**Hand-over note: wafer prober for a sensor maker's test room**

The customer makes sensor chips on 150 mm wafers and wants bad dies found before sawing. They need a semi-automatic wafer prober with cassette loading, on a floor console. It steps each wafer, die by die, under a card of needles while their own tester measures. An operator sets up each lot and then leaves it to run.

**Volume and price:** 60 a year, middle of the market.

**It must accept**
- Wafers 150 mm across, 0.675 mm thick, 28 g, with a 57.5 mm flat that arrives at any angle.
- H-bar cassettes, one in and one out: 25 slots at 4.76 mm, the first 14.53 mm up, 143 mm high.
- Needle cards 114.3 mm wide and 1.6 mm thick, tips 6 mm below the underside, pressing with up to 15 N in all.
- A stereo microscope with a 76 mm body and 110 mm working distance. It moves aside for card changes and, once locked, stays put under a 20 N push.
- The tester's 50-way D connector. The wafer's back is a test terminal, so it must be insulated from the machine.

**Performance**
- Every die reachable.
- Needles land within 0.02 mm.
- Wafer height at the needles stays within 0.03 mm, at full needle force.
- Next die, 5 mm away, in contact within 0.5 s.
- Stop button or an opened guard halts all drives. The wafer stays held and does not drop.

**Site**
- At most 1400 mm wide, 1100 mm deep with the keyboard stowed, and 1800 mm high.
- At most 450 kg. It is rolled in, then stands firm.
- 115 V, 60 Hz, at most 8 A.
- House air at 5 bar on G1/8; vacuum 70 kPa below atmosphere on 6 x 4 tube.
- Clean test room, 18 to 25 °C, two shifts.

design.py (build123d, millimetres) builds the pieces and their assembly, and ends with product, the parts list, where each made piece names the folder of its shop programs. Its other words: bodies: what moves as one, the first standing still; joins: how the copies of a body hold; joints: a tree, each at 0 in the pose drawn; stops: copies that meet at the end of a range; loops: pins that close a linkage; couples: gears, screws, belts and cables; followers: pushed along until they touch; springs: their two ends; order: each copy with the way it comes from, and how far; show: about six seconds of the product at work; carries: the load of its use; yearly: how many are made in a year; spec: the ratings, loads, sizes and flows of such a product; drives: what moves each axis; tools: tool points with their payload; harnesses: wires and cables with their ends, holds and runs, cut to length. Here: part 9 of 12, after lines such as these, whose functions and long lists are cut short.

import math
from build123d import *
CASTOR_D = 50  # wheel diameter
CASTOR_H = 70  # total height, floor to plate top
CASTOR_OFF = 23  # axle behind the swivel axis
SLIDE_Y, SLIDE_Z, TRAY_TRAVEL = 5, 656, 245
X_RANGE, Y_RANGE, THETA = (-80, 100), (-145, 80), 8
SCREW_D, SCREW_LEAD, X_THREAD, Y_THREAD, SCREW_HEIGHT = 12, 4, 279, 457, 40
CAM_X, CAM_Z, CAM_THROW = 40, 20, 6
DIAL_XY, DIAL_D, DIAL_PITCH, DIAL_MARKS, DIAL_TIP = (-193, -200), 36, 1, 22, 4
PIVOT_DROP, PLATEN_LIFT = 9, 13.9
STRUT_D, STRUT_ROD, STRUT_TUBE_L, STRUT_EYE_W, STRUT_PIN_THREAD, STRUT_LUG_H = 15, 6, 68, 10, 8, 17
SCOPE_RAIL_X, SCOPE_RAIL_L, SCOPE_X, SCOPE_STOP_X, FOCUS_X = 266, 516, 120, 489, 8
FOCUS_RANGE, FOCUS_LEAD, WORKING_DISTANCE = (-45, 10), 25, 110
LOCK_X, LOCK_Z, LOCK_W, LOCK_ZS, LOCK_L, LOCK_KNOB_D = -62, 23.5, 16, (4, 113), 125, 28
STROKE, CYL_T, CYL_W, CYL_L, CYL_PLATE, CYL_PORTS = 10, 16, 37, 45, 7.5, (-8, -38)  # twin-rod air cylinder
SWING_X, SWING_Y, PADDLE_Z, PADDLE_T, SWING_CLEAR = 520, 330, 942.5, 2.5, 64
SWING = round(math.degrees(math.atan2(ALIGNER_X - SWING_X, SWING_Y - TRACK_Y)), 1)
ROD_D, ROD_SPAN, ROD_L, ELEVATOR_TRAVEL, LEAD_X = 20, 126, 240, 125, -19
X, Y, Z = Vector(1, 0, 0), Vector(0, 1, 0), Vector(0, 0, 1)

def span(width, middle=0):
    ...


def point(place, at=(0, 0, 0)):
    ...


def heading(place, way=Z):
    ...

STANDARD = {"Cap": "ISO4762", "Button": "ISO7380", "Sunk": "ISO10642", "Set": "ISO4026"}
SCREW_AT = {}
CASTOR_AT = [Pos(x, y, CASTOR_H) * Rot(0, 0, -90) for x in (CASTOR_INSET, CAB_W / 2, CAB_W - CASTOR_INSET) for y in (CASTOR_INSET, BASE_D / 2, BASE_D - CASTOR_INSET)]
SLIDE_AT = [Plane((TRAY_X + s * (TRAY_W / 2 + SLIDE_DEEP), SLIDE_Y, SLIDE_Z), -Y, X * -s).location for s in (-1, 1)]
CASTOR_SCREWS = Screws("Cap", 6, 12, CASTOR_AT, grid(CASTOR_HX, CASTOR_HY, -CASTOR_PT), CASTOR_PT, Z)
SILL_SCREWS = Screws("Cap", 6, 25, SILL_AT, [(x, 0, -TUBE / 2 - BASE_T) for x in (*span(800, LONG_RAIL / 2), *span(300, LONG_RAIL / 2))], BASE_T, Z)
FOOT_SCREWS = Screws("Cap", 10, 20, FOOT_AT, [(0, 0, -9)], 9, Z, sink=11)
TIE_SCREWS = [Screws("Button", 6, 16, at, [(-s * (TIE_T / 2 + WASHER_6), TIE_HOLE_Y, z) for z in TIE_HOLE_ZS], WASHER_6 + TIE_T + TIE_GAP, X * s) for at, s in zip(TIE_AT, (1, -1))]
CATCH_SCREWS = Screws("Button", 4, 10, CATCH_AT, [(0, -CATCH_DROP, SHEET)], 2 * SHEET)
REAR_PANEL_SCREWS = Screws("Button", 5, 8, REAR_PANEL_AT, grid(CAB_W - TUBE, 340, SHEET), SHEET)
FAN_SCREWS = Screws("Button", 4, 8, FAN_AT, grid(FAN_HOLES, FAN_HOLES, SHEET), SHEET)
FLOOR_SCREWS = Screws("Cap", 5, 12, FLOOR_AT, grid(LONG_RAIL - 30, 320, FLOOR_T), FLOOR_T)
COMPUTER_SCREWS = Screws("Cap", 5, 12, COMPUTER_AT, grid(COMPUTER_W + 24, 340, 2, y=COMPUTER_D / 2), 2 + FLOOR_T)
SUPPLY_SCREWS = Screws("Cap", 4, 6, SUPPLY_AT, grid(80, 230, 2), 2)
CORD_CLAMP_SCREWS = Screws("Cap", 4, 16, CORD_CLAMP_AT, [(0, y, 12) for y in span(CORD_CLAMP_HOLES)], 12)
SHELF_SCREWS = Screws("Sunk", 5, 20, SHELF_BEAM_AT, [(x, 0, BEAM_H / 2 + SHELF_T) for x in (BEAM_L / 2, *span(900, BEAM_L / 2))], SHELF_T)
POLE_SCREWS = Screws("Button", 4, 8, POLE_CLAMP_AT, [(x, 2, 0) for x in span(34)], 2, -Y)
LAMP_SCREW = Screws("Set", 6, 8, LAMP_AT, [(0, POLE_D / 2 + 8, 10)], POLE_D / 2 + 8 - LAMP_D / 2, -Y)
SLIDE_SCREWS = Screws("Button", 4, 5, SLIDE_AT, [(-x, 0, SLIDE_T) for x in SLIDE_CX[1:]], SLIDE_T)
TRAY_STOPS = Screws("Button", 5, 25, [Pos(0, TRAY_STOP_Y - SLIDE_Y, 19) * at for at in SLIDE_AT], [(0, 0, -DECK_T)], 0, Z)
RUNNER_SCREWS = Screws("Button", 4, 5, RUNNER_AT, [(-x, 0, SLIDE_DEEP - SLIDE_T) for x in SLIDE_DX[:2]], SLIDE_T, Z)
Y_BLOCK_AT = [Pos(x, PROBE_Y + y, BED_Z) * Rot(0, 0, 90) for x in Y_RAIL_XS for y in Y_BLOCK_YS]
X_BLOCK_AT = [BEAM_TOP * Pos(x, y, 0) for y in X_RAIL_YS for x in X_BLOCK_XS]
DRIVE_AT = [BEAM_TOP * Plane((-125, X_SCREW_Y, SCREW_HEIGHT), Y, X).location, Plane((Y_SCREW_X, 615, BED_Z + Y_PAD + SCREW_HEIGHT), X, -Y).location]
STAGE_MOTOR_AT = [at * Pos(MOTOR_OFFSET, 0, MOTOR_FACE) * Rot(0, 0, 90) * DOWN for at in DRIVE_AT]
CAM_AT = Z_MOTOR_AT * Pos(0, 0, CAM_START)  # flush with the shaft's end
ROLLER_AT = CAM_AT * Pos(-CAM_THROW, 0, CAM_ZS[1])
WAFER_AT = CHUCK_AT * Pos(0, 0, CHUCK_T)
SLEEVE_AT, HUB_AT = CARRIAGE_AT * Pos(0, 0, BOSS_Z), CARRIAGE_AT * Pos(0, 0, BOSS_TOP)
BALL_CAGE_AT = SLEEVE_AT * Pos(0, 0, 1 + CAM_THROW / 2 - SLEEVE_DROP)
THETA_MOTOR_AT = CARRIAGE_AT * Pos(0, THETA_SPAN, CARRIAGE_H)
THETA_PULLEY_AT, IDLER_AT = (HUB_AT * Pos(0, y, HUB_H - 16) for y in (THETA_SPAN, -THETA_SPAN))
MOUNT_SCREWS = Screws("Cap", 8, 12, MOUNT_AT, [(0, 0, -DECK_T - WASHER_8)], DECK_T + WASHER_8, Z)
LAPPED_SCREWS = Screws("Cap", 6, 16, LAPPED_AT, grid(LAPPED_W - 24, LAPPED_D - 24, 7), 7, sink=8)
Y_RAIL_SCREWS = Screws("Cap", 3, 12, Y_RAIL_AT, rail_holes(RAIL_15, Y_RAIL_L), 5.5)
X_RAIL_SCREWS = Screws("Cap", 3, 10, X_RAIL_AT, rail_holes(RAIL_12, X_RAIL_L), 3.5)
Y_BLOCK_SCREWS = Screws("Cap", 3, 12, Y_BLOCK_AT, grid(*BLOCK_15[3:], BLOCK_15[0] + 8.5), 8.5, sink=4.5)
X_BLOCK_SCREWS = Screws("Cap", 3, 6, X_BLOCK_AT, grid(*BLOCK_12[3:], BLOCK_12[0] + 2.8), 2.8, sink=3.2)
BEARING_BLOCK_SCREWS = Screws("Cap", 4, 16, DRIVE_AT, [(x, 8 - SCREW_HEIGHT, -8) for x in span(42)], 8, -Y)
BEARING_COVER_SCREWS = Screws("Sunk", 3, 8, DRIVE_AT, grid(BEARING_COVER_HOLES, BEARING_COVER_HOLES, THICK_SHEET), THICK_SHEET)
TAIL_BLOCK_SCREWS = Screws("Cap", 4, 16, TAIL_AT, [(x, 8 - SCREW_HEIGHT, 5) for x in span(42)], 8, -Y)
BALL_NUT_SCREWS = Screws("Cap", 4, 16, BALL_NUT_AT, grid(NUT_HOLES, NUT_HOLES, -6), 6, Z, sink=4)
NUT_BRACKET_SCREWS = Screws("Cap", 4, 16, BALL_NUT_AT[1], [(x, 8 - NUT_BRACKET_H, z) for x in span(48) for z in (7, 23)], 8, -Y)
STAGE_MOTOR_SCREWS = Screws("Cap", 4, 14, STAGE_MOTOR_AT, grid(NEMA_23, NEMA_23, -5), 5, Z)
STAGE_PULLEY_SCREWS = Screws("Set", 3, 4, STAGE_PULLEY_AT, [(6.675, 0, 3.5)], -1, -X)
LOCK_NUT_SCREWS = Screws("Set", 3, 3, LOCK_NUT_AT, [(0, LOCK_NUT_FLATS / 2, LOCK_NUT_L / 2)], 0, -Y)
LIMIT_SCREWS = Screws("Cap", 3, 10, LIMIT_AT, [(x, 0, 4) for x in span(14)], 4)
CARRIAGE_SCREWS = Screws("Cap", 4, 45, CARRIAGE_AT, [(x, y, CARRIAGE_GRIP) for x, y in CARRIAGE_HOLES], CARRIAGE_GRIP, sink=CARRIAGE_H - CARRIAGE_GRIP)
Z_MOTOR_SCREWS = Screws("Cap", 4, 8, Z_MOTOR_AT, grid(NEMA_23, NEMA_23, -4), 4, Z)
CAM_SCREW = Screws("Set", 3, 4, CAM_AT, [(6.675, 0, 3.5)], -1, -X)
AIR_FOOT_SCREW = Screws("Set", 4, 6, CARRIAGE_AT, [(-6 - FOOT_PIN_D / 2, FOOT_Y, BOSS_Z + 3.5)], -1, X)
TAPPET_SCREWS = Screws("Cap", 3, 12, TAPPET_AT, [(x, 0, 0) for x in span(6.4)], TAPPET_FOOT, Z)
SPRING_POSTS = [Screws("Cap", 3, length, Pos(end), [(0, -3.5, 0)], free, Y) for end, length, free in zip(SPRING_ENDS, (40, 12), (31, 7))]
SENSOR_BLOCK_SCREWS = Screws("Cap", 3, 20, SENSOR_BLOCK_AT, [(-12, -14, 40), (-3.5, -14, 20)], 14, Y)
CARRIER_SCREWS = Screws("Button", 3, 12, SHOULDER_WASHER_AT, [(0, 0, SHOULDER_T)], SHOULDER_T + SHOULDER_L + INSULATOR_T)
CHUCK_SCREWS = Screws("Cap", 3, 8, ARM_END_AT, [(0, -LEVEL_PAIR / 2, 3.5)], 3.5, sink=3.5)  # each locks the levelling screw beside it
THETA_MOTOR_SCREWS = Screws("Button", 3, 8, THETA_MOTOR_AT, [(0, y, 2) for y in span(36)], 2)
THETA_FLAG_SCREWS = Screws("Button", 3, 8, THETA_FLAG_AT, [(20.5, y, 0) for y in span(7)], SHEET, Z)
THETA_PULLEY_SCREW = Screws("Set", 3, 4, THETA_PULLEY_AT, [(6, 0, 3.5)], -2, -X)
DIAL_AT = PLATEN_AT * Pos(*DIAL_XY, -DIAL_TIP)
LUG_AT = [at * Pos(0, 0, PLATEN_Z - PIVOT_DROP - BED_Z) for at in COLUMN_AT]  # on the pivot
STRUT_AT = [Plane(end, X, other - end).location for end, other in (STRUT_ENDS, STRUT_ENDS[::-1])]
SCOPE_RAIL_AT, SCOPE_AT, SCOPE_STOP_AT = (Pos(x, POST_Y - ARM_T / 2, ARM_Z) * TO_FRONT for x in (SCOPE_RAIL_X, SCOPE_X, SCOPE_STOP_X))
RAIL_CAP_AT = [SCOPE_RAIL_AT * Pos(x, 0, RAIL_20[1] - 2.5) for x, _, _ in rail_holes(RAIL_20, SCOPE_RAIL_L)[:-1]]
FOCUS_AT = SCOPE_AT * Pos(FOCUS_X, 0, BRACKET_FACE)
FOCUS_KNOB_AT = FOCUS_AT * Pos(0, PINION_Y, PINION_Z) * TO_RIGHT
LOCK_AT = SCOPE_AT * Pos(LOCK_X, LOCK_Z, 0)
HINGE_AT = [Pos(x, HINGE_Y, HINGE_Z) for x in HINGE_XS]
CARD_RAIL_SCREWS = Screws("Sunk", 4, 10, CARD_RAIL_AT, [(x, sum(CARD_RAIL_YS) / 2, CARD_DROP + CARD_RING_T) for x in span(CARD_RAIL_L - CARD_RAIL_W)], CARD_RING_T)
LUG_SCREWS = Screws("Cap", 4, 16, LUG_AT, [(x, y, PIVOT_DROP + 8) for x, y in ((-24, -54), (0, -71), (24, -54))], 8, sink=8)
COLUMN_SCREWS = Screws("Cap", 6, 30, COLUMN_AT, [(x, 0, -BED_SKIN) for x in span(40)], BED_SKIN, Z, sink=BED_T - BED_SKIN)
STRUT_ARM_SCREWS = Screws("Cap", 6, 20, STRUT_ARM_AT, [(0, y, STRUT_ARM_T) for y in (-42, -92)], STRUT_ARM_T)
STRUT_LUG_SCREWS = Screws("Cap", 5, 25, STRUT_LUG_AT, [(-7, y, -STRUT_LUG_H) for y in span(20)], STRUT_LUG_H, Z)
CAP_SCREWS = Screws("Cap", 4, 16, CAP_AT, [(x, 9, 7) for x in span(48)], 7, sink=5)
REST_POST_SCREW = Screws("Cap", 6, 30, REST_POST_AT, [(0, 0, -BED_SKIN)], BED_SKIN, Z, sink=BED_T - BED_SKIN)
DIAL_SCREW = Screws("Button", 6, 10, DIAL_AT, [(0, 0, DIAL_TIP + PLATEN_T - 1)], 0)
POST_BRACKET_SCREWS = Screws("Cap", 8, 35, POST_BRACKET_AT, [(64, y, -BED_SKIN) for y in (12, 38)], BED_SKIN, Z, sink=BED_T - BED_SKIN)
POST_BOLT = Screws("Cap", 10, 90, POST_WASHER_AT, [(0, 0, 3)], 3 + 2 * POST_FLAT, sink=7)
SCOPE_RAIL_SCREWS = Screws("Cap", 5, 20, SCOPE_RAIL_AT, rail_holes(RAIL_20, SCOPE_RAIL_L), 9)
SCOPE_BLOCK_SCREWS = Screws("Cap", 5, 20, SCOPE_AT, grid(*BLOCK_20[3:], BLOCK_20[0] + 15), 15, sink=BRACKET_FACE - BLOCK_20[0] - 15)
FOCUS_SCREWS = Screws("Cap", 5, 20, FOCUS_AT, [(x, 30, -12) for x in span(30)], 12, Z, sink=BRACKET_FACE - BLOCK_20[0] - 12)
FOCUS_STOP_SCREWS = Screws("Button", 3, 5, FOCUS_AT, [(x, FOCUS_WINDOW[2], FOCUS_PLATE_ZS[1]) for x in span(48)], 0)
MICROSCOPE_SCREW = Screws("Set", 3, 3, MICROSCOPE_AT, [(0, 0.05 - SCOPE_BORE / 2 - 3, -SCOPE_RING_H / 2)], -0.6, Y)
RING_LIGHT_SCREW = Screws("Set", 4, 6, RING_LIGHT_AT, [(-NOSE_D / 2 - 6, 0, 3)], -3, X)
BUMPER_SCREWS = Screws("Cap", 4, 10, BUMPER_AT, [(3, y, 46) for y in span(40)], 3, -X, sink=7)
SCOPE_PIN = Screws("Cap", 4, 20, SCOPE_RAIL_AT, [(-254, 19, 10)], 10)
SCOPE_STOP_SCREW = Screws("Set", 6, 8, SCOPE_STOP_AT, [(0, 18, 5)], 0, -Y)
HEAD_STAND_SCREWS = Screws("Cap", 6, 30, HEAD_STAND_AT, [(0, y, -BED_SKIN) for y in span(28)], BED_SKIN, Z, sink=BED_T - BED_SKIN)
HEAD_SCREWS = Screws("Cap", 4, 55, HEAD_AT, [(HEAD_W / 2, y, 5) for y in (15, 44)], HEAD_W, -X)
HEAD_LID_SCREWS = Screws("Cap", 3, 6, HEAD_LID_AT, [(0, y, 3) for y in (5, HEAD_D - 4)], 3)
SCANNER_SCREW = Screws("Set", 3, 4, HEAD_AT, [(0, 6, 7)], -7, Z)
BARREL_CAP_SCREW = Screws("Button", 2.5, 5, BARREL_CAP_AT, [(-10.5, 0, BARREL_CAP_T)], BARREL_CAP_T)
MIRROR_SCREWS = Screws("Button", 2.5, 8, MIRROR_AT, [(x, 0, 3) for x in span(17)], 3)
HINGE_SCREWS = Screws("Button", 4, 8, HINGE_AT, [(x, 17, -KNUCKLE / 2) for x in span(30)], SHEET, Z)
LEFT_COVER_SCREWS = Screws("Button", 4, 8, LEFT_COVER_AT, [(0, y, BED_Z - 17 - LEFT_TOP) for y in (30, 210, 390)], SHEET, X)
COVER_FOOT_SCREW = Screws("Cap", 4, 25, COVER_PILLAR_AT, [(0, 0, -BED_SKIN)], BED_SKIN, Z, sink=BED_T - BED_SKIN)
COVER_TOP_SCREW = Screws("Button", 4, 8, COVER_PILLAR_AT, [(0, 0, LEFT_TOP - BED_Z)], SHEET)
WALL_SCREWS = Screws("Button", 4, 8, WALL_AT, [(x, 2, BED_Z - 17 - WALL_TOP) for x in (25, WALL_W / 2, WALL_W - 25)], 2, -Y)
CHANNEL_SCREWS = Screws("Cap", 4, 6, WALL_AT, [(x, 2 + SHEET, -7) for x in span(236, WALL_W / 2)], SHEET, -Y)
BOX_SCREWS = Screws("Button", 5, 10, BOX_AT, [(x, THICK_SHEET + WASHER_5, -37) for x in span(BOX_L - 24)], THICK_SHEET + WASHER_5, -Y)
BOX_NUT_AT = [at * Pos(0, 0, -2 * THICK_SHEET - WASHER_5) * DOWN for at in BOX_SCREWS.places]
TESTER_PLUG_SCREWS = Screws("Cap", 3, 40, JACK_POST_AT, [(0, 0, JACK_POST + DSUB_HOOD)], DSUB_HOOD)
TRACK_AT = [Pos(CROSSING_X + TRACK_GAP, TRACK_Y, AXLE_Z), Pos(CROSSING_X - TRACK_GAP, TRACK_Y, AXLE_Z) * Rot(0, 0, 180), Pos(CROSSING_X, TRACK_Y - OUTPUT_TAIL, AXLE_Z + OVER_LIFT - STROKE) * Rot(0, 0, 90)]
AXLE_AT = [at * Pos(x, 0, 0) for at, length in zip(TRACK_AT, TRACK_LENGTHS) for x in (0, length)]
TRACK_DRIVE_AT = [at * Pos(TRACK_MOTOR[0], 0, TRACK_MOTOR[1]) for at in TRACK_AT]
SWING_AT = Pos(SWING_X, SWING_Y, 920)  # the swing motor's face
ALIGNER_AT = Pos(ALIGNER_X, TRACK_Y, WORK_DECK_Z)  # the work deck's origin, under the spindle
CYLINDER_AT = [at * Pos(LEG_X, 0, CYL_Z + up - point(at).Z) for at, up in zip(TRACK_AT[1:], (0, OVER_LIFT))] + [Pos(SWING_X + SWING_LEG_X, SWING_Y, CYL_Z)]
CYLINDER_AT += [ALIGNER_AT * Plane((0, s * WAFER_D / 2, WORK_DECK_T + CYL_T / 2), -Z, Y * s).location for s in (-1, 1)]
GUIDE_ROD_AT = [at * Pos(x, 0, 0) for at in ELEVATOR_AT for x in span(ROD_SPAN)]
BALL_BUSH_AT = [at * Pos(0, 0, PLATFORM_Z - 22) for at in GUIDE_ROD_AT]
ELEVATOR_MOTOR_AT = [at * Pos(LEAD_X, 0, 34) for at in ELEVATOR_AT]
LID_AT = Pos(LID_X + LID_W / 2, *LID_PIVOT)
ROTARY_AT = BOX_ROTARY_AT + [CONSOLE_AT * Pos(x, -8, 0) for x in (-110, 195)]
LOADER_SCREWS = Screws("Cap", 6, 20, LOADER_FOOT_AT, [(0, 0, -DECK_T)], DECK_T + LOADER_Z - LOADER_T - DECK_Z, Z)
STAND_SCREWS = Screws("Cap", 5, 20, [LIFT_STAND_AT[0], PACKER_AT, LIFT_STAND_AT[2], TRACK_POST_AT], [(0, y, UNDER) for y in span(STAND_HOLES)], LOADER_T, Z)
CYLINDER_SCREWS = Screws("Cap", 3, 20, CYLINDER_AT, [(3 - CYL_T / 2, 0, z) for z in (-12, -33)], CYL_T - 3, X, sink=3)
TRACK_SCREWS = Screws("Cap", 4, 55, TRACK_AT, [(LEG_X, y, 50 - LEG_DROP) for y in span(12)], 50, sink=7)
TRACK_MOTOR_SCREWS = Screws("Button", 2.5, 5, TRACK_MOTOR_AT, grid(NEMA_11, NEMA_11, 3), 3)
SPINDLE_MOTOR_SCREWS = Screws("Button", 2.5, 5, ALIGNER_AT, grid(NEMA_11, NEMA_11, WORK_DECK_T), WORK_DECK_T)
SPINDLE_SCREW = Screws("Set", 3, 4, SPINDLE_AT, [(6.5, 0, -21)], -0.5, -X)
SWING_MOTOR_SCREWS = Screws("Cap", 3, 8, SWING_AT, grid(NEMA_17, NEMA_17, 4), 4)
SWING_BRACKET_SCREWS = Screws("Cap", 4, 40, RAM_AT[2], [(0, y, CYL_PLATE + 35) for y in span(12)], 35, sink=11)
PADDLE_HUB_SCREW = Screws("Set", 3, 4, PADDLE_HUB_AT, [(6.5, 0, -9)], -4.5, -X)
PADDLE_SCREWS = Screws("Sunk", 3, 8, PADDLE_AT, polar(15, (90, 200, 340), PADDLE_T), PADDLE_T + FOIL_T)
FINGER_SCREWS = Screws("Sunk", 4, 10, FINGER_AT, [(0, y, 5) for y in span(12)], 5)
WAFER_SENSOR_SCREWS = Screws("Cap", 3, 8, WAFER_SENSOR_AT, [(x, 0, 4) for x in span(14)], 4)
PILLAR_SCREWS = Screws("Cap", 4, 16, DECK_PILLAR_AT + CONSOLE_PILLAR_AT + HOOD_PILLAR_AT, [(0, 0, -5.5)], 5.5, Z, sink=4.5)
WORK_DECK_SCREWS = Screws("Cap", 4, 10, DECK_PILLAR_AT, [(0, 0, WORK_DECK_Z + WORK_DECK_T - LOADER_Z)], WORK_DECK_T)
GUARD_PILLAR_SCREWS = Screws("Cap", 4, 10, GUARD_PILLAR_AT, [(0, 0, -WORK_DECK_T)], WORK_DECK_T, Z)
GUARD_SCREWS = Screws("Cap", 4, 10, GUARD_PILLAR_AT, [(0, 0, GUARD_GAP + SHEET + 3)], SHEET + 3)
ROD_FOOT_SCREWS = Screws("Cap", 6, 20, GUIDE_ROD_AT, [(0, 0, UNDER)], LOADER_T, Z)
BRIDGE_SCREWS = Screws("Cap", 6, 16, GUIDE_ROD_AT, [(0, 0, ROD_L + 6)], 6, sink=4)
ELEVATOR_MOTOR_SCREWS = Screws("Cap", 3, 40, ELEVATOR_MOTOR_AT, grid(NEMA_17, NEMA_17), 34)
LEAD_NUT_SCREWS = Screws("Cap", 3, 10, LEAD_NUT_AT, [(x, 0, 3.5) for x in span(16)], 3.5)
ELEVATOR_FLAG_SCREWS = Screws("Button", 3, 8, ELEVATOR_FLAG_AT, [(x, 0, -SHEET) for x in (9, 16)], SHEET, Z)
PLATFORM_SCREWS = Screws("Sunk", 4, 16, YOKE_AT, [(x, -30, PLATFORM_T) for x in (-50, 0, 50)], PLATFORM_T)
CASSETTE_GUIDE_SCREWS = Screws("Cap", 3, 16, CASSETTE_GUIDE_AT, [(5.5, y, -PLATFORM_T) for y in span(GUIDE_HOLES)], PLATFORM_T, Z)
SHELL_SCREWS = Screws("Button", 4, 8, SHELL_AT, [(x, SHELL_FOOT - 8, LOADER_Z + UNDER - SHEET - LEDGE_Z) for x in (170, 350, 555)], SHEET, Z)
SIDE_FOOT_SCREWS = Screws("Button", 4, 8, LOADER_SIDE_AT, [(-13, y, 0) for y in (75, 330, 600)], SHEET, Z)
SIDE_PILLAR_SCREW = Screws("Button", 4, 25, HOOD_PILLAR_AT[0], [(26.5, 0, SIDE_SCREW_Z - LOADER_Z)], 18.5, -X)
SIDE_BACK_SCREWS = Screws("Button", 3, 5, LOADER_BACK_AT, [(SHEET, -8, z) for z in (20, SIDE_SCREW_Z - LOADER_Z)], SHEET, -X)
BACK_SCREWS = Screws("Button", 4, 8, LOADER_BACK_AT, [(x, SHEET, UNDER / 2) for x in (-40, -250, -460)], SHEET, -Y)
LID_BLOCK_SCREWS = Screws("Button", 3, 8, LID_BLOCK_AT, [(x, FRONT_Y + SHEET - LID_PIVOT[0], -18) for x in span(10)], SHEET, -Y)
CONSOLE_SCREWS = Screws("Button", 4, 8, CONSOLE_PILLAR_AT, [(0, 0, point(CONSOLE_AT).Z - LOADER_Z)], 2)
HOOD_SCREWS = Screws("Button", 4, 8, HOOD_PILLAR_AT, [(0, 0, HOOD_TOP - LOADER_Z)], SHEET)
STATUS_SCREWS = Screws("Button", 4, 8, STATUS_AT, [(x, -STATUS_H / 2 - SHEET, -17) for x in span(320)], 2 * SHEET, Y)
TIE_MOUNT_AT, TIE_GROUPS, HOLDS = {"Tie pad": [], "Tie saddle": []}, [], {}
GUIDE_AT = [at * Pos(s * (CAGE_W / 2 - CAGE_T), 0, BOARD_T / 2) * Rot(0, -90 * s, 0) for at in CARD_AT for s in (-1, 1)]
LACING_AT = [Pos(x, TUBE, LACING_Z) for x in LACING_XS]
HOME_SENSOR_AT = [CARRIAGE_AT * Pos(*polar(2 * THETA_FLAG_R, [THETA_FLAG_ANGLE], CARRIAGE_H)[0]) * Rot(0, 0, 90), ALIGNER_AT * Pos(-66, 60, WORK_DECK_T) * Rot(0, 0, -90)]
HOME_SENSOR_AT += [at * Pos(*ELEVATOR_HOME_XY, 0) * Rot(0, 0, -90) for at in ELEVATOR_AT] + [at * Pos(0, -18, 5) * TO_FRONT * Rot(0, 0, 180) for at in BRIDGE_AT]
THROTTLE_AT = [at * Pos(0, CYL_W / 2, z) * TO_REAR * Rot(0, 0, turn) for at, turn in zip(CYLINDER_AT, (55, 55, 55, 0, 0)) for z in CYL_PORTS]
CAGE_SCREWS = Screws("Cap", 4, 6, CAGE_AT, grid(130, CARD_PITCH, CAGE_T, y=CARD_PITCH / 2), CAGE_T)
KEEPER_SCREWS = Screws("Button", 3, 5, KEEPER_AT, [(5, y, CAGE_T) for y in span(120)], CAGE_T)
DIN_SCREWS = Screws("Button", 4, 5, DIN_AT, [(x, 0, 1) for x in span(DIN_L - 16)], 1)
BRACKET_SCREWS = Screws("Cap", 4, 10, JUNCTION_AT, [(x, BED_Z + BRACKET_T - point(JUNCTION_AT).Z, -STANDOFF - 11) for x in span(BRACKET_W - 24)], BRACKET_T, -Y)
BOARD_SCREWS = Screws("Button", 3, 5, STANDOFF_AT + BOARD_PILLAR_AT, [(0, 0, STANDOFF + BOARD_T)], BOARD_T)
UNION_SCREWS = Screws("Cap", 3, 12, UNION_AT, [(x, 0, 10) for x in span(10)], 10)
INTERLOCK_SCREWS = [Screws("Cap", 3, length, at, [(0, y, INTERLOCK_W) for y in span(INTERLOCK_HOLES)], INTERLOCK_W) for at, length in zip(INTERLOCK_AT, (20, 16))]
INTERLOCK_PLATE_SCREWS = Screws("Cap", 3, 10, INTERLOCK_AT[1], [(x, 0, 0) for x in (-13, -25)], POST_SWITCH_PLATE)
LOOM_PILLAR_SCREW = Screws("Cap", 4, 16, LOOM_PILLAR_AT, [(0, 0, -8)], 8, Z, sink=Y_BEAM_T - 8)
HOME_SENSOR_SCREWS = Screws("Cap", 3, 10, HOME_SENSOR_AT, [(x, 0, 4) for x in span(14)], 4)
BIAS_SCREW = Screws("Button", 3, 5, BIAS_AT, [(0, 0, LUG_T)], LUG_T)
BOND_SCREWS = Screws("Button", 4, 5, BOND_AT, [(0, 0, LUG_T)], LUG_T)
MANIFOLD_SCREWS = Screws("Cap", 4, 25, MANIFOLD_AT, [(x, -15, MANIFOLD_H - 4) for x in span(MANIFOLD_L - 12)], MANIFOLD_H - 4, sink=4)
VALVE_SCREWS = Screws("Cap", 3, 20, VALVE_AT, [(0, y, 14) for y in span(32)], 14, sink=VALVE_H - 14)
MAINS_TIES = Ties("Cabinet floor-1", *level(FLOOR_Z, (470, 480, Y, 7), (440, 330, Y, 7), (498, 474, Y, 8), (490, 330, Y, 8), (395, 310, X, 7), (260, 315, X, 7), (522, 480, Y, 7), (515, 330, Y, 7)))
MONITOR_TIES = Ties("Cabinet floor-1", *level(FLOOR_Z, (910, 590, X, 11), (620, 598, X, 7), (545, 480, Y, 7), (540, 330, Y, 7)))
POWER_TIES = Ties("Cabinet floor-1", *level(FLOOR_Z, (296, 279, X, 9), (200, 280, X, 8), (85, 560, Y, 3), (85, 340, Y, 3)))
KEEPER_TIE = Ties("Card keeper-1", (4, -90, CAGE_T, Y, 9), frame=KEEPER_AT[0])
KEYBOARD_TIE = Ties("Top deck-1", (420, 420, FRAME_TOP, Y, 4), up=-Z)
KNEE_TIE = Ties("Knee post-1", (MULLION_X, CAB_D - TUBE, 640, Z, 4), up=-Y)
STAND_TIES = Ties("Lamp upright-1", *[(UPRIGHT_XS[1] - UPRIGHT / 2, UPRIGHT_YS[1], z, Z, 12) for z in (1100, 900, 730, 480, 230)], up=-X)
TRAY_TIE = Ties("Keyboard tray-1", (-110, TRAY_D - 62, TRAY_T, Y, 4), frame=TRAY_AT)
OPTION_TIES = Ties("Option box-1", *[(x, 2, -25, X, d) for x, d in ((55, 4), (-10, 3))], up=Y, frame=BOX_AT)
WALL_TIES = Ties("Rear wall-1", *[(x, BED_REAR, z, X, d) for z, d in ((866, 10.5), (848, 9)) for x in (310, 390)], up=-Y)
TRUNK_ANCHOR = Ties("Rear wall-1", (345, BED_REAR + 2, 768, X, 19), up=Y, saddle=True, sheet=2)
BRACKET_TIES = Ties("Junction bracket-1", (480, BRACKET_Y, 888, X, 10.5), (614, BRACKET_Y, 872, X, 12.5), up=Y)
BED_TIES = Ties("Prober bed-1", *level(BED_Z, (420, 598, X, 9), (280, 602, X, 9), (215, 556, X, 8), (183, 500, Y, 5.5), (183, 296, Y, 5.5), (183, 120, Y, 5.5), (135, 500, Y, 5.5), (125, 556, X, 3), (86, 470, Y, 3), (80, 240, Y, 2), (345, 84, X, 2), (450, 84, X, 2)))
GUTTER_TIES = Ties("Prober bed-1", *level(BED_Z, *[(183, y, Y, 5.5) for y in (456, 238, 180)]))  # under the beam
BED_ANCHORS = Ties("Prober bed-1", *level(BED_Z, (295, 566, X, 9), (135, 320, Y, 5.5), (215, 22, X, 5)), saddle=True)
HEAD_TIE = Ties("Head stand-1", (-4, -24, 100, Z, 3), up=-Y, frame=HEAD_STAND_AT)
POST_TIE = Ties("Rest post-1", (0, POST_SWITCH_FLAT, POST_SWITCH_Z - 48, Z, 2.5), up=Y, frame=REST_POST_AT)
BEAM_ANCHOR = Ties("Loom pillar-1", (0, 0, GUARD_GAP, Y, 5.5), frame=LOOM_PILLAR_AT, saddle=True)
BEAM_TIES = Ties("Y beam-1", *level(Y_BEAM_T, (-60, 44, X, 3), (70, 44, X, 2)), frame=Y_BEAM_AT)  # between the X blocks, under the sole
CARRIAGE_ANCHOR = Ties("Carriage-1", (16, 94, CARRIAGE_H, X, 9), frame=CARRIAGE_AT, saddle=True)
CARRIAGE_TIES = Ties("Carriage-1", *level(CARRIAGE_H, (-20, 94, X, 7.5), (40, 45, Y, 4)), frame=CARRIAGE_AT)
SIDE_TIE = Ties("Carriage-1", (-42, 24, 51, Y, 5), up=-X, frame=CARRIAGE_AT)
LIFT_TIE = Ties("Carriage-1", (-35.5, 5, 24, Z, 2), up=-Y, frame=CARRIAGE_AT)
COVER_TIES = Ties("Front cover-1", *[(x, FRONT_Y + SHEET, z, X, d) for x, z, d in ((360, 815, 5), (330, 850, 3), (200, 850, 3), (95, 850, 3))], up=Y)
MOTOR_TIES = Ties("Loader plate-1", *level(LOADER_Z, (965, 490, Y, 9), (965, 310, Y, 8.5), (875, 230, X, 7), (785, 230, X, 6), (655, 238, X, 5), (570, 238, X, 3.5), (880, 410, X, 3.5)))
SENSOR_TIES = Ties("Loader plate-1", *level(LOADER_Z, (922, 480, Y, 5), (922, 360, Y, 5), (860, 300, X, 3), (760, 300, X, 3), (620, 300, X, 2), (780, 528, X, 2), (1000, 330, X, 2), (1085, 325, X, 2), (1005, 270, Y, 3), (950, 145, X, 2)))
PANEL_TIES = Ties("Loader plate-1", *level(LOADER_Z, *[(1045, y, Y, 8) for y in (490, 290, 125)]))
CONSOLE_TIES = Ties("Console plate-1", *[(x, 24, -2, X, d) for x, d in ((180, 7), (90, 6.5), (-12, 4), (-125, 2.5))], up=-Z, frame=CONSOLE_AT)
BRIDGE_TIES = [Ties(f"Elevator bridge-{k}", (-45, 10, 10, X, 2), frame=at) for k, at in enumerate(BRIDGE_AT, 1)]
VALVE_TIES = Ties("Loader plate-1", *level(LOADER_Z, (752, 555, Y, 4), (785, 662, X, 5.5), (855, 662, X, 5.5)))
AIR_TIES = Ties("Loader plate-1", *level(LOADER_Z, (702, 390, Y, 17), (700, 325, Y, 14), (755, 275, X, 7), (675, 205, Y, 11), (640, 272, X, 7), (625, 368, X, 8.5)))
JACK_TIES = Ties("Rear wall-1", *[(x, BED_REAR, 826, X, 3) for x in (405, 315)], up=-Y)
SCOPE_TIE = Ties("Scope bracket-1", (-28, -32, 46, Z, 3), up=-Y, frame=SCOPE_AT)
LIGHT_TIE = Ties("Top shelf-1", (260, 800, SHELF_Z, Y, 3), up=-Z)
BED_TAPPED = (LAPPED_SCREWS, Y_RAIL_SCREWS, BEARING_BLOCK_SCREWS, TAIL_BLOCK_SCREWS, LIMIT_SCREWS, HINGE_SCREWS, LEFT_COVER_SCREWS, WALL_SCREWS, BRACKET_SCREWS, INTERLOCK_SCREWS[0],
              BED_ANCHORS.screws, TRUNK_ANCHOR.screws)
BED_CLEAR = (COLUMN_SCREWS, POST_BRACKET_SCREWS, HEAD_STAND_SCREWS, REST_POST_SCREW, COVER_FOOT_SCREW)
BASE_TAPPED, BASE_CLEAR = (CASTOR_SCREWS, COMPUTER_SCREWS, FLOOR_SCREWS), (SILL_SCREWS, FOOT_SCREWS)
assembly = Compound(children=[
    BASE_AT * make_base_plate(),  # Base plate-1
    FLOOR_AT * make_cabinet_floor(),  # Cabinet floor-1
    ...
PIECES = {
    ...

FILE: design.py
    **{f"{kind} screw M{d}x{length}": {"bought": f"{STANDARD[kind]} M{d}x{length}", "finish": "stainless steel"} for kind, d, length in SCREW_AT},
    **{f"Button screw {size}": {"bought": f"ISO7380 {size}", "finish": "blackened steel"} for size in ("M4x10", "M6x16")},
}


def n(name, *numbers):
    return [f"{name}-{k}" for k in numbers]


def all_of(name, count):
    return n(name, *range(1, count + 1))


def unit(k, *names):
    return [f"{name}-{k}" for name in names]


def one(*names):
    return unit(1, *names)


def of(group, *frames):
    """The screws of a group that belong to the copies with these numbers."""
    return [name for k in frames for name in group.names[(k - 1) * group.each : k * group.each]]


def pulleys(shaft):
    return n("Track pulley", 2 * shaft - 1, 2 * shaft)


def bearings(which, k):
    """The rings on one ball screw: the fixed pair, then the tail's."""
    return n(f"Fixed bearing {which} ring", 2 * k - 1, 2 * k) + n(f"Bearing {which} ring", k)


def motor_nuts(k):
    return n("Motor nut", *range(4 * k - 3, 4 * k + 1))


def drive_mount(k):
    fastened = [name for screws in (BEARING_BLOCK_SCREWS, BEARING_COVER_SCREWS, TAIL_BLOCK_SCREWS, STAGE_MOTOR_SCREWS) for name in of(screws, k)]
    return unit(k, "Bearing block", "Bearing cover", "Tail block", "Stage motor", "Stage belt") + bearings("outer", k) + fastened + motor_nuts(k)


BUTTONS = all_of("Push button", 2) + one("Start button", "Stop button")
MICROSCOPE_PARTS = one("Microscope") + all_of("Eyepiece", 2) + all_of("Zoom knob", 2)
TRACKS = ("input", "aligner", "output")
TRACK_BARS = ["Short track bar-1", "Long track bar-1", "Long track bar-2"]
TRACK_BELTS = [n("Short track belt", 1, 2), n("Long track belt", 1, 2), n("Long track belt", 3, 4)]
ELEVATORS = ("input elevator", "output elevator")
HOME_SENSORS = ["Limit sensor-5", "Reflex sensor-3"] + all_of("Slot sensor", 2) + n("Reflex sensor", 4, 5)
SENSORS = all_of("Limit sensor", 4) + all_of("Reflex sensor", 2) + HOME_SENSORS

BODIES = {
    "frame": ["Base plate-1"],
    "tray": one("Keyboard tray", "Keyboard") + all_of("Tray runner", 2) + RUNNER_SCREWS.names + TRAY_TIE,
    "y stage": one("Y beam", "Nut bracket", "Y ball nut", "Loom pillar", "Short buffer") + BEAM_TIES + BEAM_ANCHOR + BEAM_ANCHOR.screws.names + LOOM_PILLAR_SCREW.names + all_of("Y block", 4) + all_of("X rail", 2) + all_of("Limit sensor", 2) + n("Datum pin", 3, 4, 5, 6) + drive_mount(1)
    + Y_BLOCK_SCREWS.names + X_RAIL_SCREWS.names + NUT_BRACKET_SCREWS.names + of(BALL_NUT_SCREWS, 2) + of(LIMIT_SCREWS, 1, 2),
    "x stage": one("Carriage sole", "Carriage", "X ball nut", "Air foot", "Air jet", "Lift motor", "Stem sleeve", "Theta motor", "Idler spacer", "Idler pin", "Theta belt", "Theta stop pin") + ["Hose barb-2"] + all_of("X block", 4)
    + X_BLOCK_SCREWS.names + CARRIAGE_SCREWS.names + Z_MOTOR_SCREWS.names + THETA_MOTOR_SCREWS.names + of(BALL_NUT_SCREWS, 1)
    + HOME_SENSORS[:1] + one("Lift sensor", "Sensor nut", "Sensor block", "Chuck spring", "Brake wave washer", "Brake ring") + SENSOR_BLOCK_SCREWS.names + SPRING_POSTS[0].names + AIR_FOOT_SCREW.names
    + of(HOME_SENSOR_SCREWS, 1) + CARRIAGE_TIES + SIDE_TIE + LIFT_TIE + CARRIAGE_ANCHOR + CARRIAGE_ANCHOR.screws.names,
    "z cam": one("Lift motor shaft", "Lift cam", "Roller inner ring") + CAM_SCREW.names,
    "z roller": one("Roller outer ring"),
    "theta hub": one("Theta hub", "Theta flag") + all_of("Lift pin", 3) + THETA_FLAG_SCREWS.names,
    "theta motor": one("Theta motor shaft", "Theta pulley") + THETA_PULLEY_SCREW.names,
    "theta idler": one("Theta idler"),
    "chuck": one("Chuck", "Chuck carrier", "Chuck insulator", "Chuck stem", "Tappet", "Hose barb", "Chuck key") + all_of("Shoulder washer", 3) + all_of("Levelling screw", 3)
    + SPRING_POSTS[1].names + TAPPET_SCREWS.names + CARRIER_SCREWS.names + CHUCK_SCREWS.names + BIAS_SCREW.names,
    "ball cage": one("Ball cage"),
    "wafer": one("Wafer"),
    "platen": one("Platen", "Locating pin", "Strut lug", "Card ring") + unit(2, "Strut pin", "Interlock magnet") + all_of("Ring clip", 4) + all_of("Thumb screw", 8) + all_of("Platen lug", 2) + all_of("Card rail", 2)
    + LUG_SCREWS.names + STRUT_LUG_SCREWS.names + CARD_RAIL_SCREWS.names,
    "strut tube": one("Strut tube"),
    "strut rod": one("Strut rod"),
    "height dial": one("Height dial", "Dial clip") + DIAL_SCREW.names,
    "scope": one("Scope block", "Scope bracket", "Lock bar", "Scope bumper", "Focus body") + SCOPE_BLOCK_SCREWS.names + FOCUS_SCREWS.names + BUMPER_SCREWS.names + SCOPE_TIE,
    "scope lock": one("Lock knob", "Lock screw", "Lock clip"),
    "focus slide": one("Focus slide", "Focus rack", "Ring light") + MICROSCOPE_PARTS + FOCUS_STOP_SCREWS.names + MICROSCOPE_SCREW.names + RING_LIGHT_SCREW.names,
    "focus knobs": one("Focus knobs"),
    "front cover": one("Front cover", "Name plate", "Rotation plate", "Start plate", "Start button cap", "Stop button cap", "Panel lamp", "Readout", "Interlock magnet") + COVER_TIES
    + all_of("Cheek", 2) + all_of("Hinge leaf", 2) + BUTTONS + all_of("Rotation button cap", 2),
    "console lid": one("Console lid", "Lid window") + all_of("Lid lug", 2),
    "transfer lift": one("Swing bracket", "Swing motor", "Swing swivel") + ["Cylinder ram-3"] + SWING_MOTOR_SCREWS.names + SWING_BRACKET_SCREWS.names,
    "paddle": one("Swing motor shaft", "Paddle hub", "Hub seal", "Paddle", "Paddle foil") + PADDLE_HUB_SCREW.names + PADDLE_SCREWS.names,
    "spindle": one("Spindle motor shaft", "Aligner spindle") + SPINDLE_SCREW.names,
}


def joint(name, kind, on, moves, place, way, limits=None, **more):
    return {"name": name, "type": kind, "on": on, "moves": moves, "at": point(place), "axis": [round(v, 6) for v in way], **({"range": list(limits)} if limits else {}), **more}


def drive(name, by, rated, peak, speed, brake=False):
    return {"joint": name, "by": by, "rated": rated, "peak": peak, "speed": speed, "brake": brake}


SCOPE_RANGE = (SCOPE_RAIL_X - 254 + 3.5 - (SCOPE_X + LOCK_X - 8), SCOPE_STOP_X - 11 - (SCOPE_X + 49))
JOINTS = [
    joint("y axis", "slide", "frame", "y stage", Y_BLOCK_AT[0], Y, Y_RANGE),
    joint("x axis", "slide", "y stage", "x stage", X_BLOCK_AT[0], X, X_RANGE),
    joint("z cam", "hinge", "x stage", "z cam", CAM_AT, Y, (-90, 90)),
    joint("z roller", "hinge", "z cam", "z roller", ROLLER_AT, Y),
    joint("theta", "hinge", "x stage", "theta hub", HUB_AT, Z, (-THETA, THETA)),
    joint("theta motor", "hinge", "x stage", "theta motor", THETA_MOTOR_AT, Z),
    joint("theta idler", "hinge", "x stage", "theta idler", IDLER_AT, Z),
    joint("z axis", "slide", "theta hub", "chuck", SLEEVE_AT, Z, (-CAM_THROW, CAM_THROW)),
    joint("ball cage", "slide", "x stage", "ball cage", BALL_CAGE_AT, Z, span(CAM_THROW)),
    joint("wafer", "slide", "chuck", "wafer", WAFER_AT, Z, (0, 60), loose=True, after={"y axis": -35, "platen": PLATEN_LIFT}),  # by hand, once the card holder is out of the way
    joint("platen", "hinge", "frame", "platen", LUG_AT[0], -X, (0, PLATEN_LIFT), holds_by=one("Strut tube", "Strut rod")),
    joint("strut swing", "hinge", "frame", "strut tube", STRUT_AT[0], -X),
    joint("strut stroke", "slide", "strut tube", "strut rod", STRUT_AT[0] * Pos(0, 0, STRUT_TUBE_L), heading(STRUT_AT[0]), (-6, 14)),
    joint("height dial", "screw", "platen", "height dial", DIAL_AT, Z, (-360, 360), pitch=DIAL_PITCH, after={"platen": 2}),
    joint("scope slide", "slide", "frame", "scope", SCOPE_AT, X, SCOPE_RANGE, after={"scope lock": 360}, holds_by=one("Lock screw", "Scope arm")),
    joint("scope lock", "screw", "scope", "scope lock", LOCK_AT, -Y, (0, 360), pitch=1),
    joint("focus", "slide", "scope", "focus slide", FOCUS_AT * Pos(0, 0, 41), Z, FOCUS_RANGE, holds_by=one("Focus knobs", "Focus body")),
    joint("focus knobs", "hinge", "scope", "focus knobs", FOCUS_KNOB_AT, X),
    joint("tray", "slide", "frame", "tray", SLIDE_AT[0], Y, (0, TRAY_TRAVEL)),
    joint("front cover", "hinge", "frame", "front cover", HINGE_AT[0], X, (0, 90), holds_by=one("Hinge leaf", "Hinge foot")),
    joint("console lid", "hinge", "frame", "console lid", LID_AT, X, (0, 180), holds_by="hand"),
    joint("transfer lift", "slide", "frame", "transfer lift", CYLINDER_AT[2], Z, (0, STROKE)),
    joint("transfer swing", "hinge", "transfer lift", "paddle", SWING_AT, Z, (-SWING_CLEAR, SWING), after={"transfer lift": STROKE}),
    joint("flat finder", "hinge", "frame", "spindle", ALIGNER_AT, Z),
]
COUPLES = [
    {"follows": "theta motor", "drive": "theta", "between": one("Theta pulley", "Theta hub"), "belt": "Theta belt-1"},
    {"follows": "theta idler", "drive": "theta", "between": one("Theta idler", "Theta hub"), "belt": "Theta belt-1"},
    {"follows": "focus knobs", "drive": "focus", "ratio": -360 / FOCUS_LEAD, "between": one("Focus knobs", "Focus rack"), "unit": True},
    {"follows": "ball cage", "drive": "z axis", "ratio": 0.5, "between": one("Ball cage", "Chuck stem")},  # its balls roll between stem and sleeve
]
# Steppers are rated at a third to a half of their holding torque; the drivers' current setting limits the stage screws to 400 N.
DRIVES = [
    drive("z cam", one("Lift motor", "Lift motor shaft"), 0.27, 0.55, 720, brake=True),  # the friction ring, which takes 0.08 N m of these
    drive("theta", one("Theta motor", "Theta motor shaft"), 0.2, 0.4, 10),
    drive("transfer lift", n("Air cylinder", 3) + n("Cylinder ram", 3), 22, 22, 50),
    drive("transfer swing", one("Swing motor", "Swing motor shaft"), 0.13, 0.26, 90),
    drive("flat finder", one("Spindle motor", "Spindle motor shaft"), 0.03, 0.06, 360),
]
for k, (axis, carrier, sense) in enumerate((("x", "y stage", -1), ("y", "frame", 1)), 1):
    screw_name = f"{axis.upper()} ball screw-1"
    BODIES[f"{axis} screw"] = [screw_name, f"Stage pulley-{2 * k - 1}"] + unit(k, "Bearing spacer", "Bearing lock nut") + bearings("inner", k) + of(LOCK_NUT_SCREWS, k) + of(STAGE_PULLEY_SCREWS, 2 * k - 1)
    BODIES[f"{axis} motor"] = [f"Stage motor shaft-{k}", f"Stage pulley-{2 * k}"] + of(STAGE_PULLEY_SCREWS, 2 * k)
    JOINTS += [joint(f"{axis} {part}", "hinge", carrier, f"{axis} {part}", at[k - 1], heading(DRIVE_AT[k - 1])) for part, at in (("screw", DRIVE_AT), ("motor", STAGE_MOTOR_AT))]
    COUPLES += [
        {"follows": f"{axis} screw", "drive": f"{axis} axis", "ratio": sense * 360 / SCREW_LEAD, "between": [screw_name, f"{axis.upper()} ball nut-1"], "unit": True},
        {"follows": f"{axis} motor", "drive": f"{axis} screw", "between": n("Stage pulley", 2 * k, 2 * k - 1), "belt": f"Stage belt-{k}"},
    ]
    DRIVES.append(drive(f"{axis} axis", n("Stage motor", k) + n("Stage motor shaft", k), 400, 800, 100))
for k, track in enumerate(TRACKS, 1):
    carrier, across = "frame" if k == 1 else f"{track} track", heading(TRACK_AT[k - 1], Y)
    if k > 1:
        BODIES[carrier] = [TRACK_BARS[k - 1], f"Track leg-{k}", f"Track motor-{k}", f"Cylinder ram-{k - 1}"] + n("Axle bush", *range(4 * k - 3, 4 * k + 1)) + TRACK_BELTS[k - 1] + of(TRACK_SCREWS, k) + of(TRACK_MOTOR_SCREWS, k)
        JOINTS.append(joint(f"{track} lift", "slide", "frame", carrier, CYLINDER_AT[k - 2], Z, (-STROKE, 0) if k == 2 else (0, STROKE)))
        DRIVES.append(drive(f"{track} lift", n("Air cylinder", k - 1) + n("Cylinder ram", k - 1), 22, 22, 50))
    BODIES[f"{track} belts"] = n("Track motor shaft", k) + pulleys(6 + k)
    JOINTS.append(joint(f"{track} belts", "hinge", carrier, f"{track} belts", TRACK_DRIVE_AT[k - 1], across))
    DRIVES.append(drive(f"{track} belts", n("Track motor", k) + n("Track motor shaft", k), 0.03, 0.06, 900))
    for axle, end in ((2 * k - 1, "tail"), (2 * k, "nose")):
        BODIES[f"{track} {end}"] = n("Track axle", axle) + pulleys(axle)
        JOINTS.append(joint(f"{track} {end}", "hinge", carrier, f"{track} {end}", AXLE_AT[axle - 1], across))
        COUPLES.append({"follows": f"{track} {end}", "drive": f"{track} belts", "between": [pulleys(axle)[0], pulleys(6 + k)[0]], "belt": TRACK_BELTS[k - 1][0]})
for k, finger in enumerate(("front finger", "rear finger"), 1):
    BODIES[finger] = [f"Centring finger-{k}", f"Cylinder ram-{3 + k}"] + of(FINGER_SCREWS, k)
    JOINTS.append(joint(finger, "slide", "frame", finger, CYLINDER_AT[2 + k], -heading(CYLINDER_AT[2 + k]), (0, STROKE)))
    DRIVES.append(drive(finger, n("Air cylinder", 3 + k) + n("Cylinder ram", 3 + k), 7, 22, 50))

for k, elevator in enumerate(ELEVATORS, 1):
    BODIES[elevator] = [f"Elevator yoke-{k}", f"Cassette platform-{k}", f"Lead nut-{k}"] + n("Ball bush", 2 * k - 1, 2 * k) + of(LEAD_NUT_SCREWS, k) + of(PLATFORM_SCREWS, k)
    BODIES[elevator] += n("Cassette guide", 2 * k - 1, 2 * k) + of(CASSETTE_GUIDE_SCREWS, 2 * k - 1, 2 * k) + n("Elevator flag", k) + of(ELEVATOR_FLAG_SCREWS, k)
    BODIES[f"{elevator} screw"] = n("Lead screw", k)
    JOINTS += [joint(elevator, "slide", "frame", elevator, BALL_BUSH_AT[2 * k - 1], Z, (-ELEVATOR_TRAVEL, 0)), joint(f"{elevator} screw", "hinge", "frame", f"{elevator} screw", ELEVATOR_MOTOR_AT[k - 1], Z)]
    COUPLES.append({"follows": f"{elevator} screw", "drive": elevator, "ratio": -180, "between": n("Lead screw", k) + n("Lead nut", k), "unit": True})
    DRIVES.append(drive(elevator, n("Elevator motor", k) + n("Lead screw", k), 120, 240, 20))
for k, at in enumerate(CASTOR_AT, 1):
    fork, wheel = f"castor {k}", f"wheel {k}"
    BODIES[fork], BODIES[wheel] = n("Castor fork", k), n("Castor wheel", k)
    JOINTS += [joint(fork, "hinge", "frame", fork, at, Z), joint(wheel, "hinge", fork, wheel, at * Pos(-CASTOR_OFF, 0, CASTOR_D / 2 - CASTOR_H), heading(at, Y))]


def joined(how, first, *others):
    return [[other, first, how] for group in others for other in ([group] if isinstance(group, str) else group)]


# Each panel's tabs in turn: lower, upper, lower, upper; and the rails that they are welded to.
TAB_RAILS = [rail for pair in (("Sill-1", "Long rail-1"),) * 2 + (n("Side rail", 2, 4), n("Side rail", 1, 3)) for rail in 2 * tuple(pair)]
RAIL_DEVICES = one("Rail end stop", "Contactor", "Motor breaker", "Mains breaker", "Terminal block") + ["Rail end stop-2"]
JUNCTION_POSTS, STATUS_POSTS, LOADER_POSTS = range(1, 7), range(7, 15), range(15, 21)
JOINS = [
    # Frame and shelf stand: MIG.
    *[j for k in (1, 2) for j in joined("weld", f"Front post-{k}", "Sill-1", n("Long rail", 1, 3), n("Side rail", k, k + 2)) + joined("weld", f"Rear post-{k}", "Sill-2", n("Long rail", 2, 4), n("Side rail", k, k + 2))],
    *[j for k in (1, 2) for j in joined("weld", f"Mullion-{k}", f"Sill-{k}", f"Long rail-{k}") + joined("weld", f"Shelf arm-{k}", all_of("Shelf beam", 2), f"Upright-{2 * k - 1}")],
    *joined("weld", "Knee post-1", n("Long rail", 2, 4)),
    *joined("weld", "Cross rail-1", n("Long rail", 3, 4)),
    *joined("weld", "Mains duct-1", n("Long rail", 3, 4), "Switch plate-1", "Duct nut-1"),
    *joined("weld", "Knee shelf-1", n("Long rail", 1, 2)),
    *joined("weld", "Top deck-1", n("Long rail", 3, 4), n("Side rail", 3, 4), all_of("Tray hanger", 2)),
    *[j for k, rail in enumerate(TAB_RAILS, 1) for j in joined("weld", rail, f"Panel tab-{k}") + joined("glue", f"Panel tab-{k}", f"Panel magnet-{k}")],
    *[[f"Catch tab-{k}", rail, "weld"] for k, rail in enumerate(TAB_RAILS[1::2], 1)],
    *[j for k, panel in enumerate(one("Left panel", "Right panel") + all_of("Side panel", 2)) for j in joined("magnet", panel, n("Panel magnet", *range(4 * k + 1, 4 * k + 5)))],
    *[[f"Upright foot-{k}", upright, "weld"] for k, upright in enumerate(all_of("Upright", 3) + ["Lamp upright-1"], 1)],
    *joined("weld", "Tie plate-1", n("Upright", 1, 2)),
    *joined("weld", "Tie plate-2", "Upright-3", "Lamp upright-1"),
    *joined("weld", "Shelf beam-2", "Upright-2", "Lamp upright-1"),
    *joined("glue", "Shelf beam-1", all_of("Cable loop", 3)),
    *joined("clamp", "Lamp pole-1", all_of("Pole clamp", 2)),
    ["Pole bush-1", "Lamp pole-1", "press"],
    ["Monitor case-1", "Top shelf-1", "rests"],
    ["Keyboard-1", "Keyboard tray-1", "rests"],
    ["Mains switch-1", "Switch plate-1", "snap"],
    ["Mains inlet-1", "Rear panel-1", "snap"],
    *joined("press", "Cabinet floor-1", n("Earth stud", 1, 3)),
    ["Earth stud-2", "Rear panel-1", "press"],
    *joined("press", "Rear wall-1", all_of("Clinch nut", 2)),
    *[j for k, axis in enumerate("XY", 1) for j in joined("press", f"{axis} ball screw-1", bearings("inner", k)) + joined("press", f"Bearing block-{k}", bearings("outer", k)[:2]) + joined("press", f"Tail block-{k}", bearings("outer", k)[2])],
    *joined("press", "Carriage-1", one("Idler pin", "Theta stop pin")),
    ["Stem sleeve-1", "Carriage-1", "glue"],  # retaining compound leaves the ball track as it was ground
    ["Roller inner ring-1", "Lift cam-1", "press"],
    ["Chuck key-1", "Chuck-1", "press"],
    ["Air jet-1", "Air foot-1", "press"],
    *joined("press", "Prober bed-1", n("Datum pin", 1, 2)),
    *joined("press", "Y beam-1", n("Datum pin", 3, 4, 5, 6)),
    *joined("press", "Theta hub-1", all_of("Lift pin", 3)),
    ["Locating pin-1", "Platen-1", "press"],
    ["Post dowel-1", "Post bracket-1", "press"],
    *[j for k in (1, 2) for j in joined("press", f"Platen column-{k}", f"Platen pivot-{k}") + joined("press", f"Lid block-{k}", f"Lid pivot-{k}") + joined("press", f"Elevator yoke-{k}", n("Ball bush", 2 * k - 1, 2 * k))],
    *joined("press", "Scope rail-1", all_of("Rail cap", len(RAIL_CAP_AT))),
    # Arm, lugs, cheeks and liner: TIG. Hinge leaves: spot welds.
    *joined("weld", "Console lid-1", all_of("Lid lug", 2)),
    ["Scope arm-1", "Scope post-1", "weld"],
    ["Lock bar-1", "Scope bracket-1", "weld"],
    ["Lock clip-1", "Lock screw-1", "snap"],
    ["Dial clip-1", "Height dial-1", "snap"],
    ["Duct cap-1", "Mains duct-1", "press"],
    *joined("weld", "Front cover-1", n("Cheek", 1, 2), all_of("Hinge leaf", 2)),
    *joined("weld", "Loader shell-1", n("Cheek", 3, 4)),
    ["Bay liner-1", "Hood-1", "weld"],
    *joined("glue", "Front cover-1", one("Name plate", "Rotation plate", "Start plate")),
    *joined("snap", "Front cover-1", BUTTONS, one("Readout", "Panel lamp")),
    *joined("snap", "Loader shell-1", n("Panel lamp", 2, 3, 4)),
    *[[f"Switch knob-{k}", f"Rotary switch-{k}", "press"] for k in range(1, len(ROTARY_AT) + 1)],
    *joined("snap", "Console plate-1", all_of("Pitch counter", 2)),
    *[j for k, bar in enumerate(TRACK_BARS) for j in joined("press", bar, n("Axle bush", *range(4 * k + 1, 4 * k + 5)))],
    *[j for k, shaft in enumerate(all_of("Track axle", 6) + all_of("Track motor shaft", 3), 1) for j in joined("press", shaft, pulleys(k))],
    *[[*unit(k + 1, "Stop sleeve", "Guide rod"), "press"] for k in range(len(GUIDE_ROD_AT))],
    ["Paddle foil-1", "Paddle-1", "glue"],
    ["Fold mirror-1", "Mirror block-1", "glue"],
    ["Rhomboid prism-1", "Optical head-1", "glue"],
    *joined("glue", "Scanner barrel-1", one("Scanner lens", "Beam splitter", "Lamp house", "Scanner detector")),
    ["Scanner lamp-1", "Lamp house-1", "glue"],
    # Retaining compound seals the hubs on the hollow shafts.
    ["Paddle hub-1", "Swing motor shaft-1", "glue"],
    ["Aligner spindle-1", "Spindle motor shaft-1", "glue"],
    ["Lid window-1", "Console lid-1", "glue"],
    *joined("glue", "Status face-1", one("Status case", "Status filter")),
    *[j for bar in all_of("Lacing rod", len(LACING_AT)) for j in joined("weld", bar, n("Long rail", 1, 2))],
    *joined("snap", "Card cage-1", all_of("Card guide", len(GUIDE_AT))),
    *joined("snap", "Mounting rail-1", RAIL_DEVICES),
    *joined("press", "Junction bracket-1", n("Clinch standoff", *JUNCTION_POSTS)),
    *joined("press", "Status back-1", n("Clinch standoff", *STATUS_POSTS)),
    *[[buffer, host, "glue"] for buffer, host in zip(all_of("Short buffer", 2) + one("Long buffer"), all_of("Tail block", 2) + one("Platen column"))],
    ["Lock knob-1", "Lock screw-1", "glue"],
    ["Interlock magnet-1", "Cheek-2", "glue"],
    ["Interlock magnet-2", "Platen-1", "glue"],
    *[j for ties in TIE_GROUPS if not ties.screws for j in joined("glue", ties.host, ties)],
]


def put(way, *items, travel=1200):
    """A step for each item, a copy or a list of copies, that comes from that way."""
    return [{"put": [item] if isinstance(item, str) else item, "from": [round(v, 6) for v in way], "travel": travel} for item in items]


def screw_in(group, *frames, room=5):
    names = of(group, *frames) if frames else group.names
    ways = {}
    for name, place in zip(group.names, group.places):
        if name in names:
            ways.setdefault(tuple(round(v, 6) + 0.0 for v in heading(place)), []).append(name)
    return [step for way, batch in ways.items() for step in put(way, batch, travel=group.length + group.sink + room)]


def wind(*belts):
    return [{"put": [belt], "in_place": "wound"} for belt in belts]


def group(name, first, *steps):
    return [{"group": name, "steps": [{"put": [first] if isinstance(first, str) else first}] + [step for part in steps for step in part]}]


def fit_ties(*groups):
    return [step for ties in groups for step in put(ties.up, list(ties), travel=20) + (screw_in(ties.screws) if ties.screws else [])]


def fit_throttles(k):
    return put(heading(THROTTLE_AT[2 * k - 1]), n("Throttle elbow", 2 * k - 1, 2 * k), travel=15)


def fit_home_sensor(k):
    return put(heading(HOME_SENSOR_AT[k - 1]), HOME_SENSORS[k - 1], travel=20) + screw_in(HOME_SENSOR_SCREWS, k)


def fit_screw_drive(k):
    """Bearings, blocks, motor, pulleys and belt go onto the ends of a ball screw."""
    out = -heading(DRIVE_AT[k - 1])
    front, back, tail = map(list, zip(bearings("outer", k), bearings("inner", k)))
    return (group(f"fixed end {k}", f"Bearing block-{k}", put(-out, back, front, f"Bearing cover-{k}", travel=50), screw_in(BEARING_COVER_SCREWS, k))
            + put(out, f"@fixed end {k}", f"Bearing spacer-{k}", f"Bearing lock nut-{k}") + screw_in(LOCK_NUT_SCREWS, k) + group(f"tail block {k}", f"Tail block-{k}", put(out, f"Short buffer-{k}"))
            + put(-out, tail, f"@tail block {k}", n("Stage motor", k) + n("Stage motor shaft", k))
            + screw_in(STAGE_MOTOR_SCREWS, k) + put(out, motor_nuts(k), n("Stage pulley", 2 * k - 1, 2 * k)) + screw_in(STAGE_PULLEY_SCREWS, 2 * k - 1, 2 * k) + wind(f"Stage belt-{k}"))


def cylinder(k):
    return n("Air cylinder", k) + n("Cylinder ram", k)


def fit_track(k):
    left, name = heading(TRACK_AT[k - 1], Y), TRACKS[k - 1]
    return (group(f"{name} drive", f"Track leg-{k}", put(left, n("Track motor", k) + n("Track motor shaft", k)), screw_in(TRACK_MOTOR_SCREWS, k), put(-left, pulleys(6 + k)[0]), put(left, pulleys(6 + k)[1]))
            + group(f"{name} bar", TRACK_BARS[k - 1], put(-left, n("Axle bush", 4 * k - 3, 4 * k - 1)), put(left, n("Axle bush", 4 * k - 2, 4 * k), n("Track axle", 2 * k - 1, 2 * k), n("Track pulley", 4 * k - 2, 4 * k)), put(-left, n("Track pulley", 4 * k - 3, 4 * k - 1)))
            + put(Z, f"@{name} drive", f"@{name} bar") + screw_in(TRACK_SCREWS, k) + wind(*TRACK_BELTS[k - 1]))
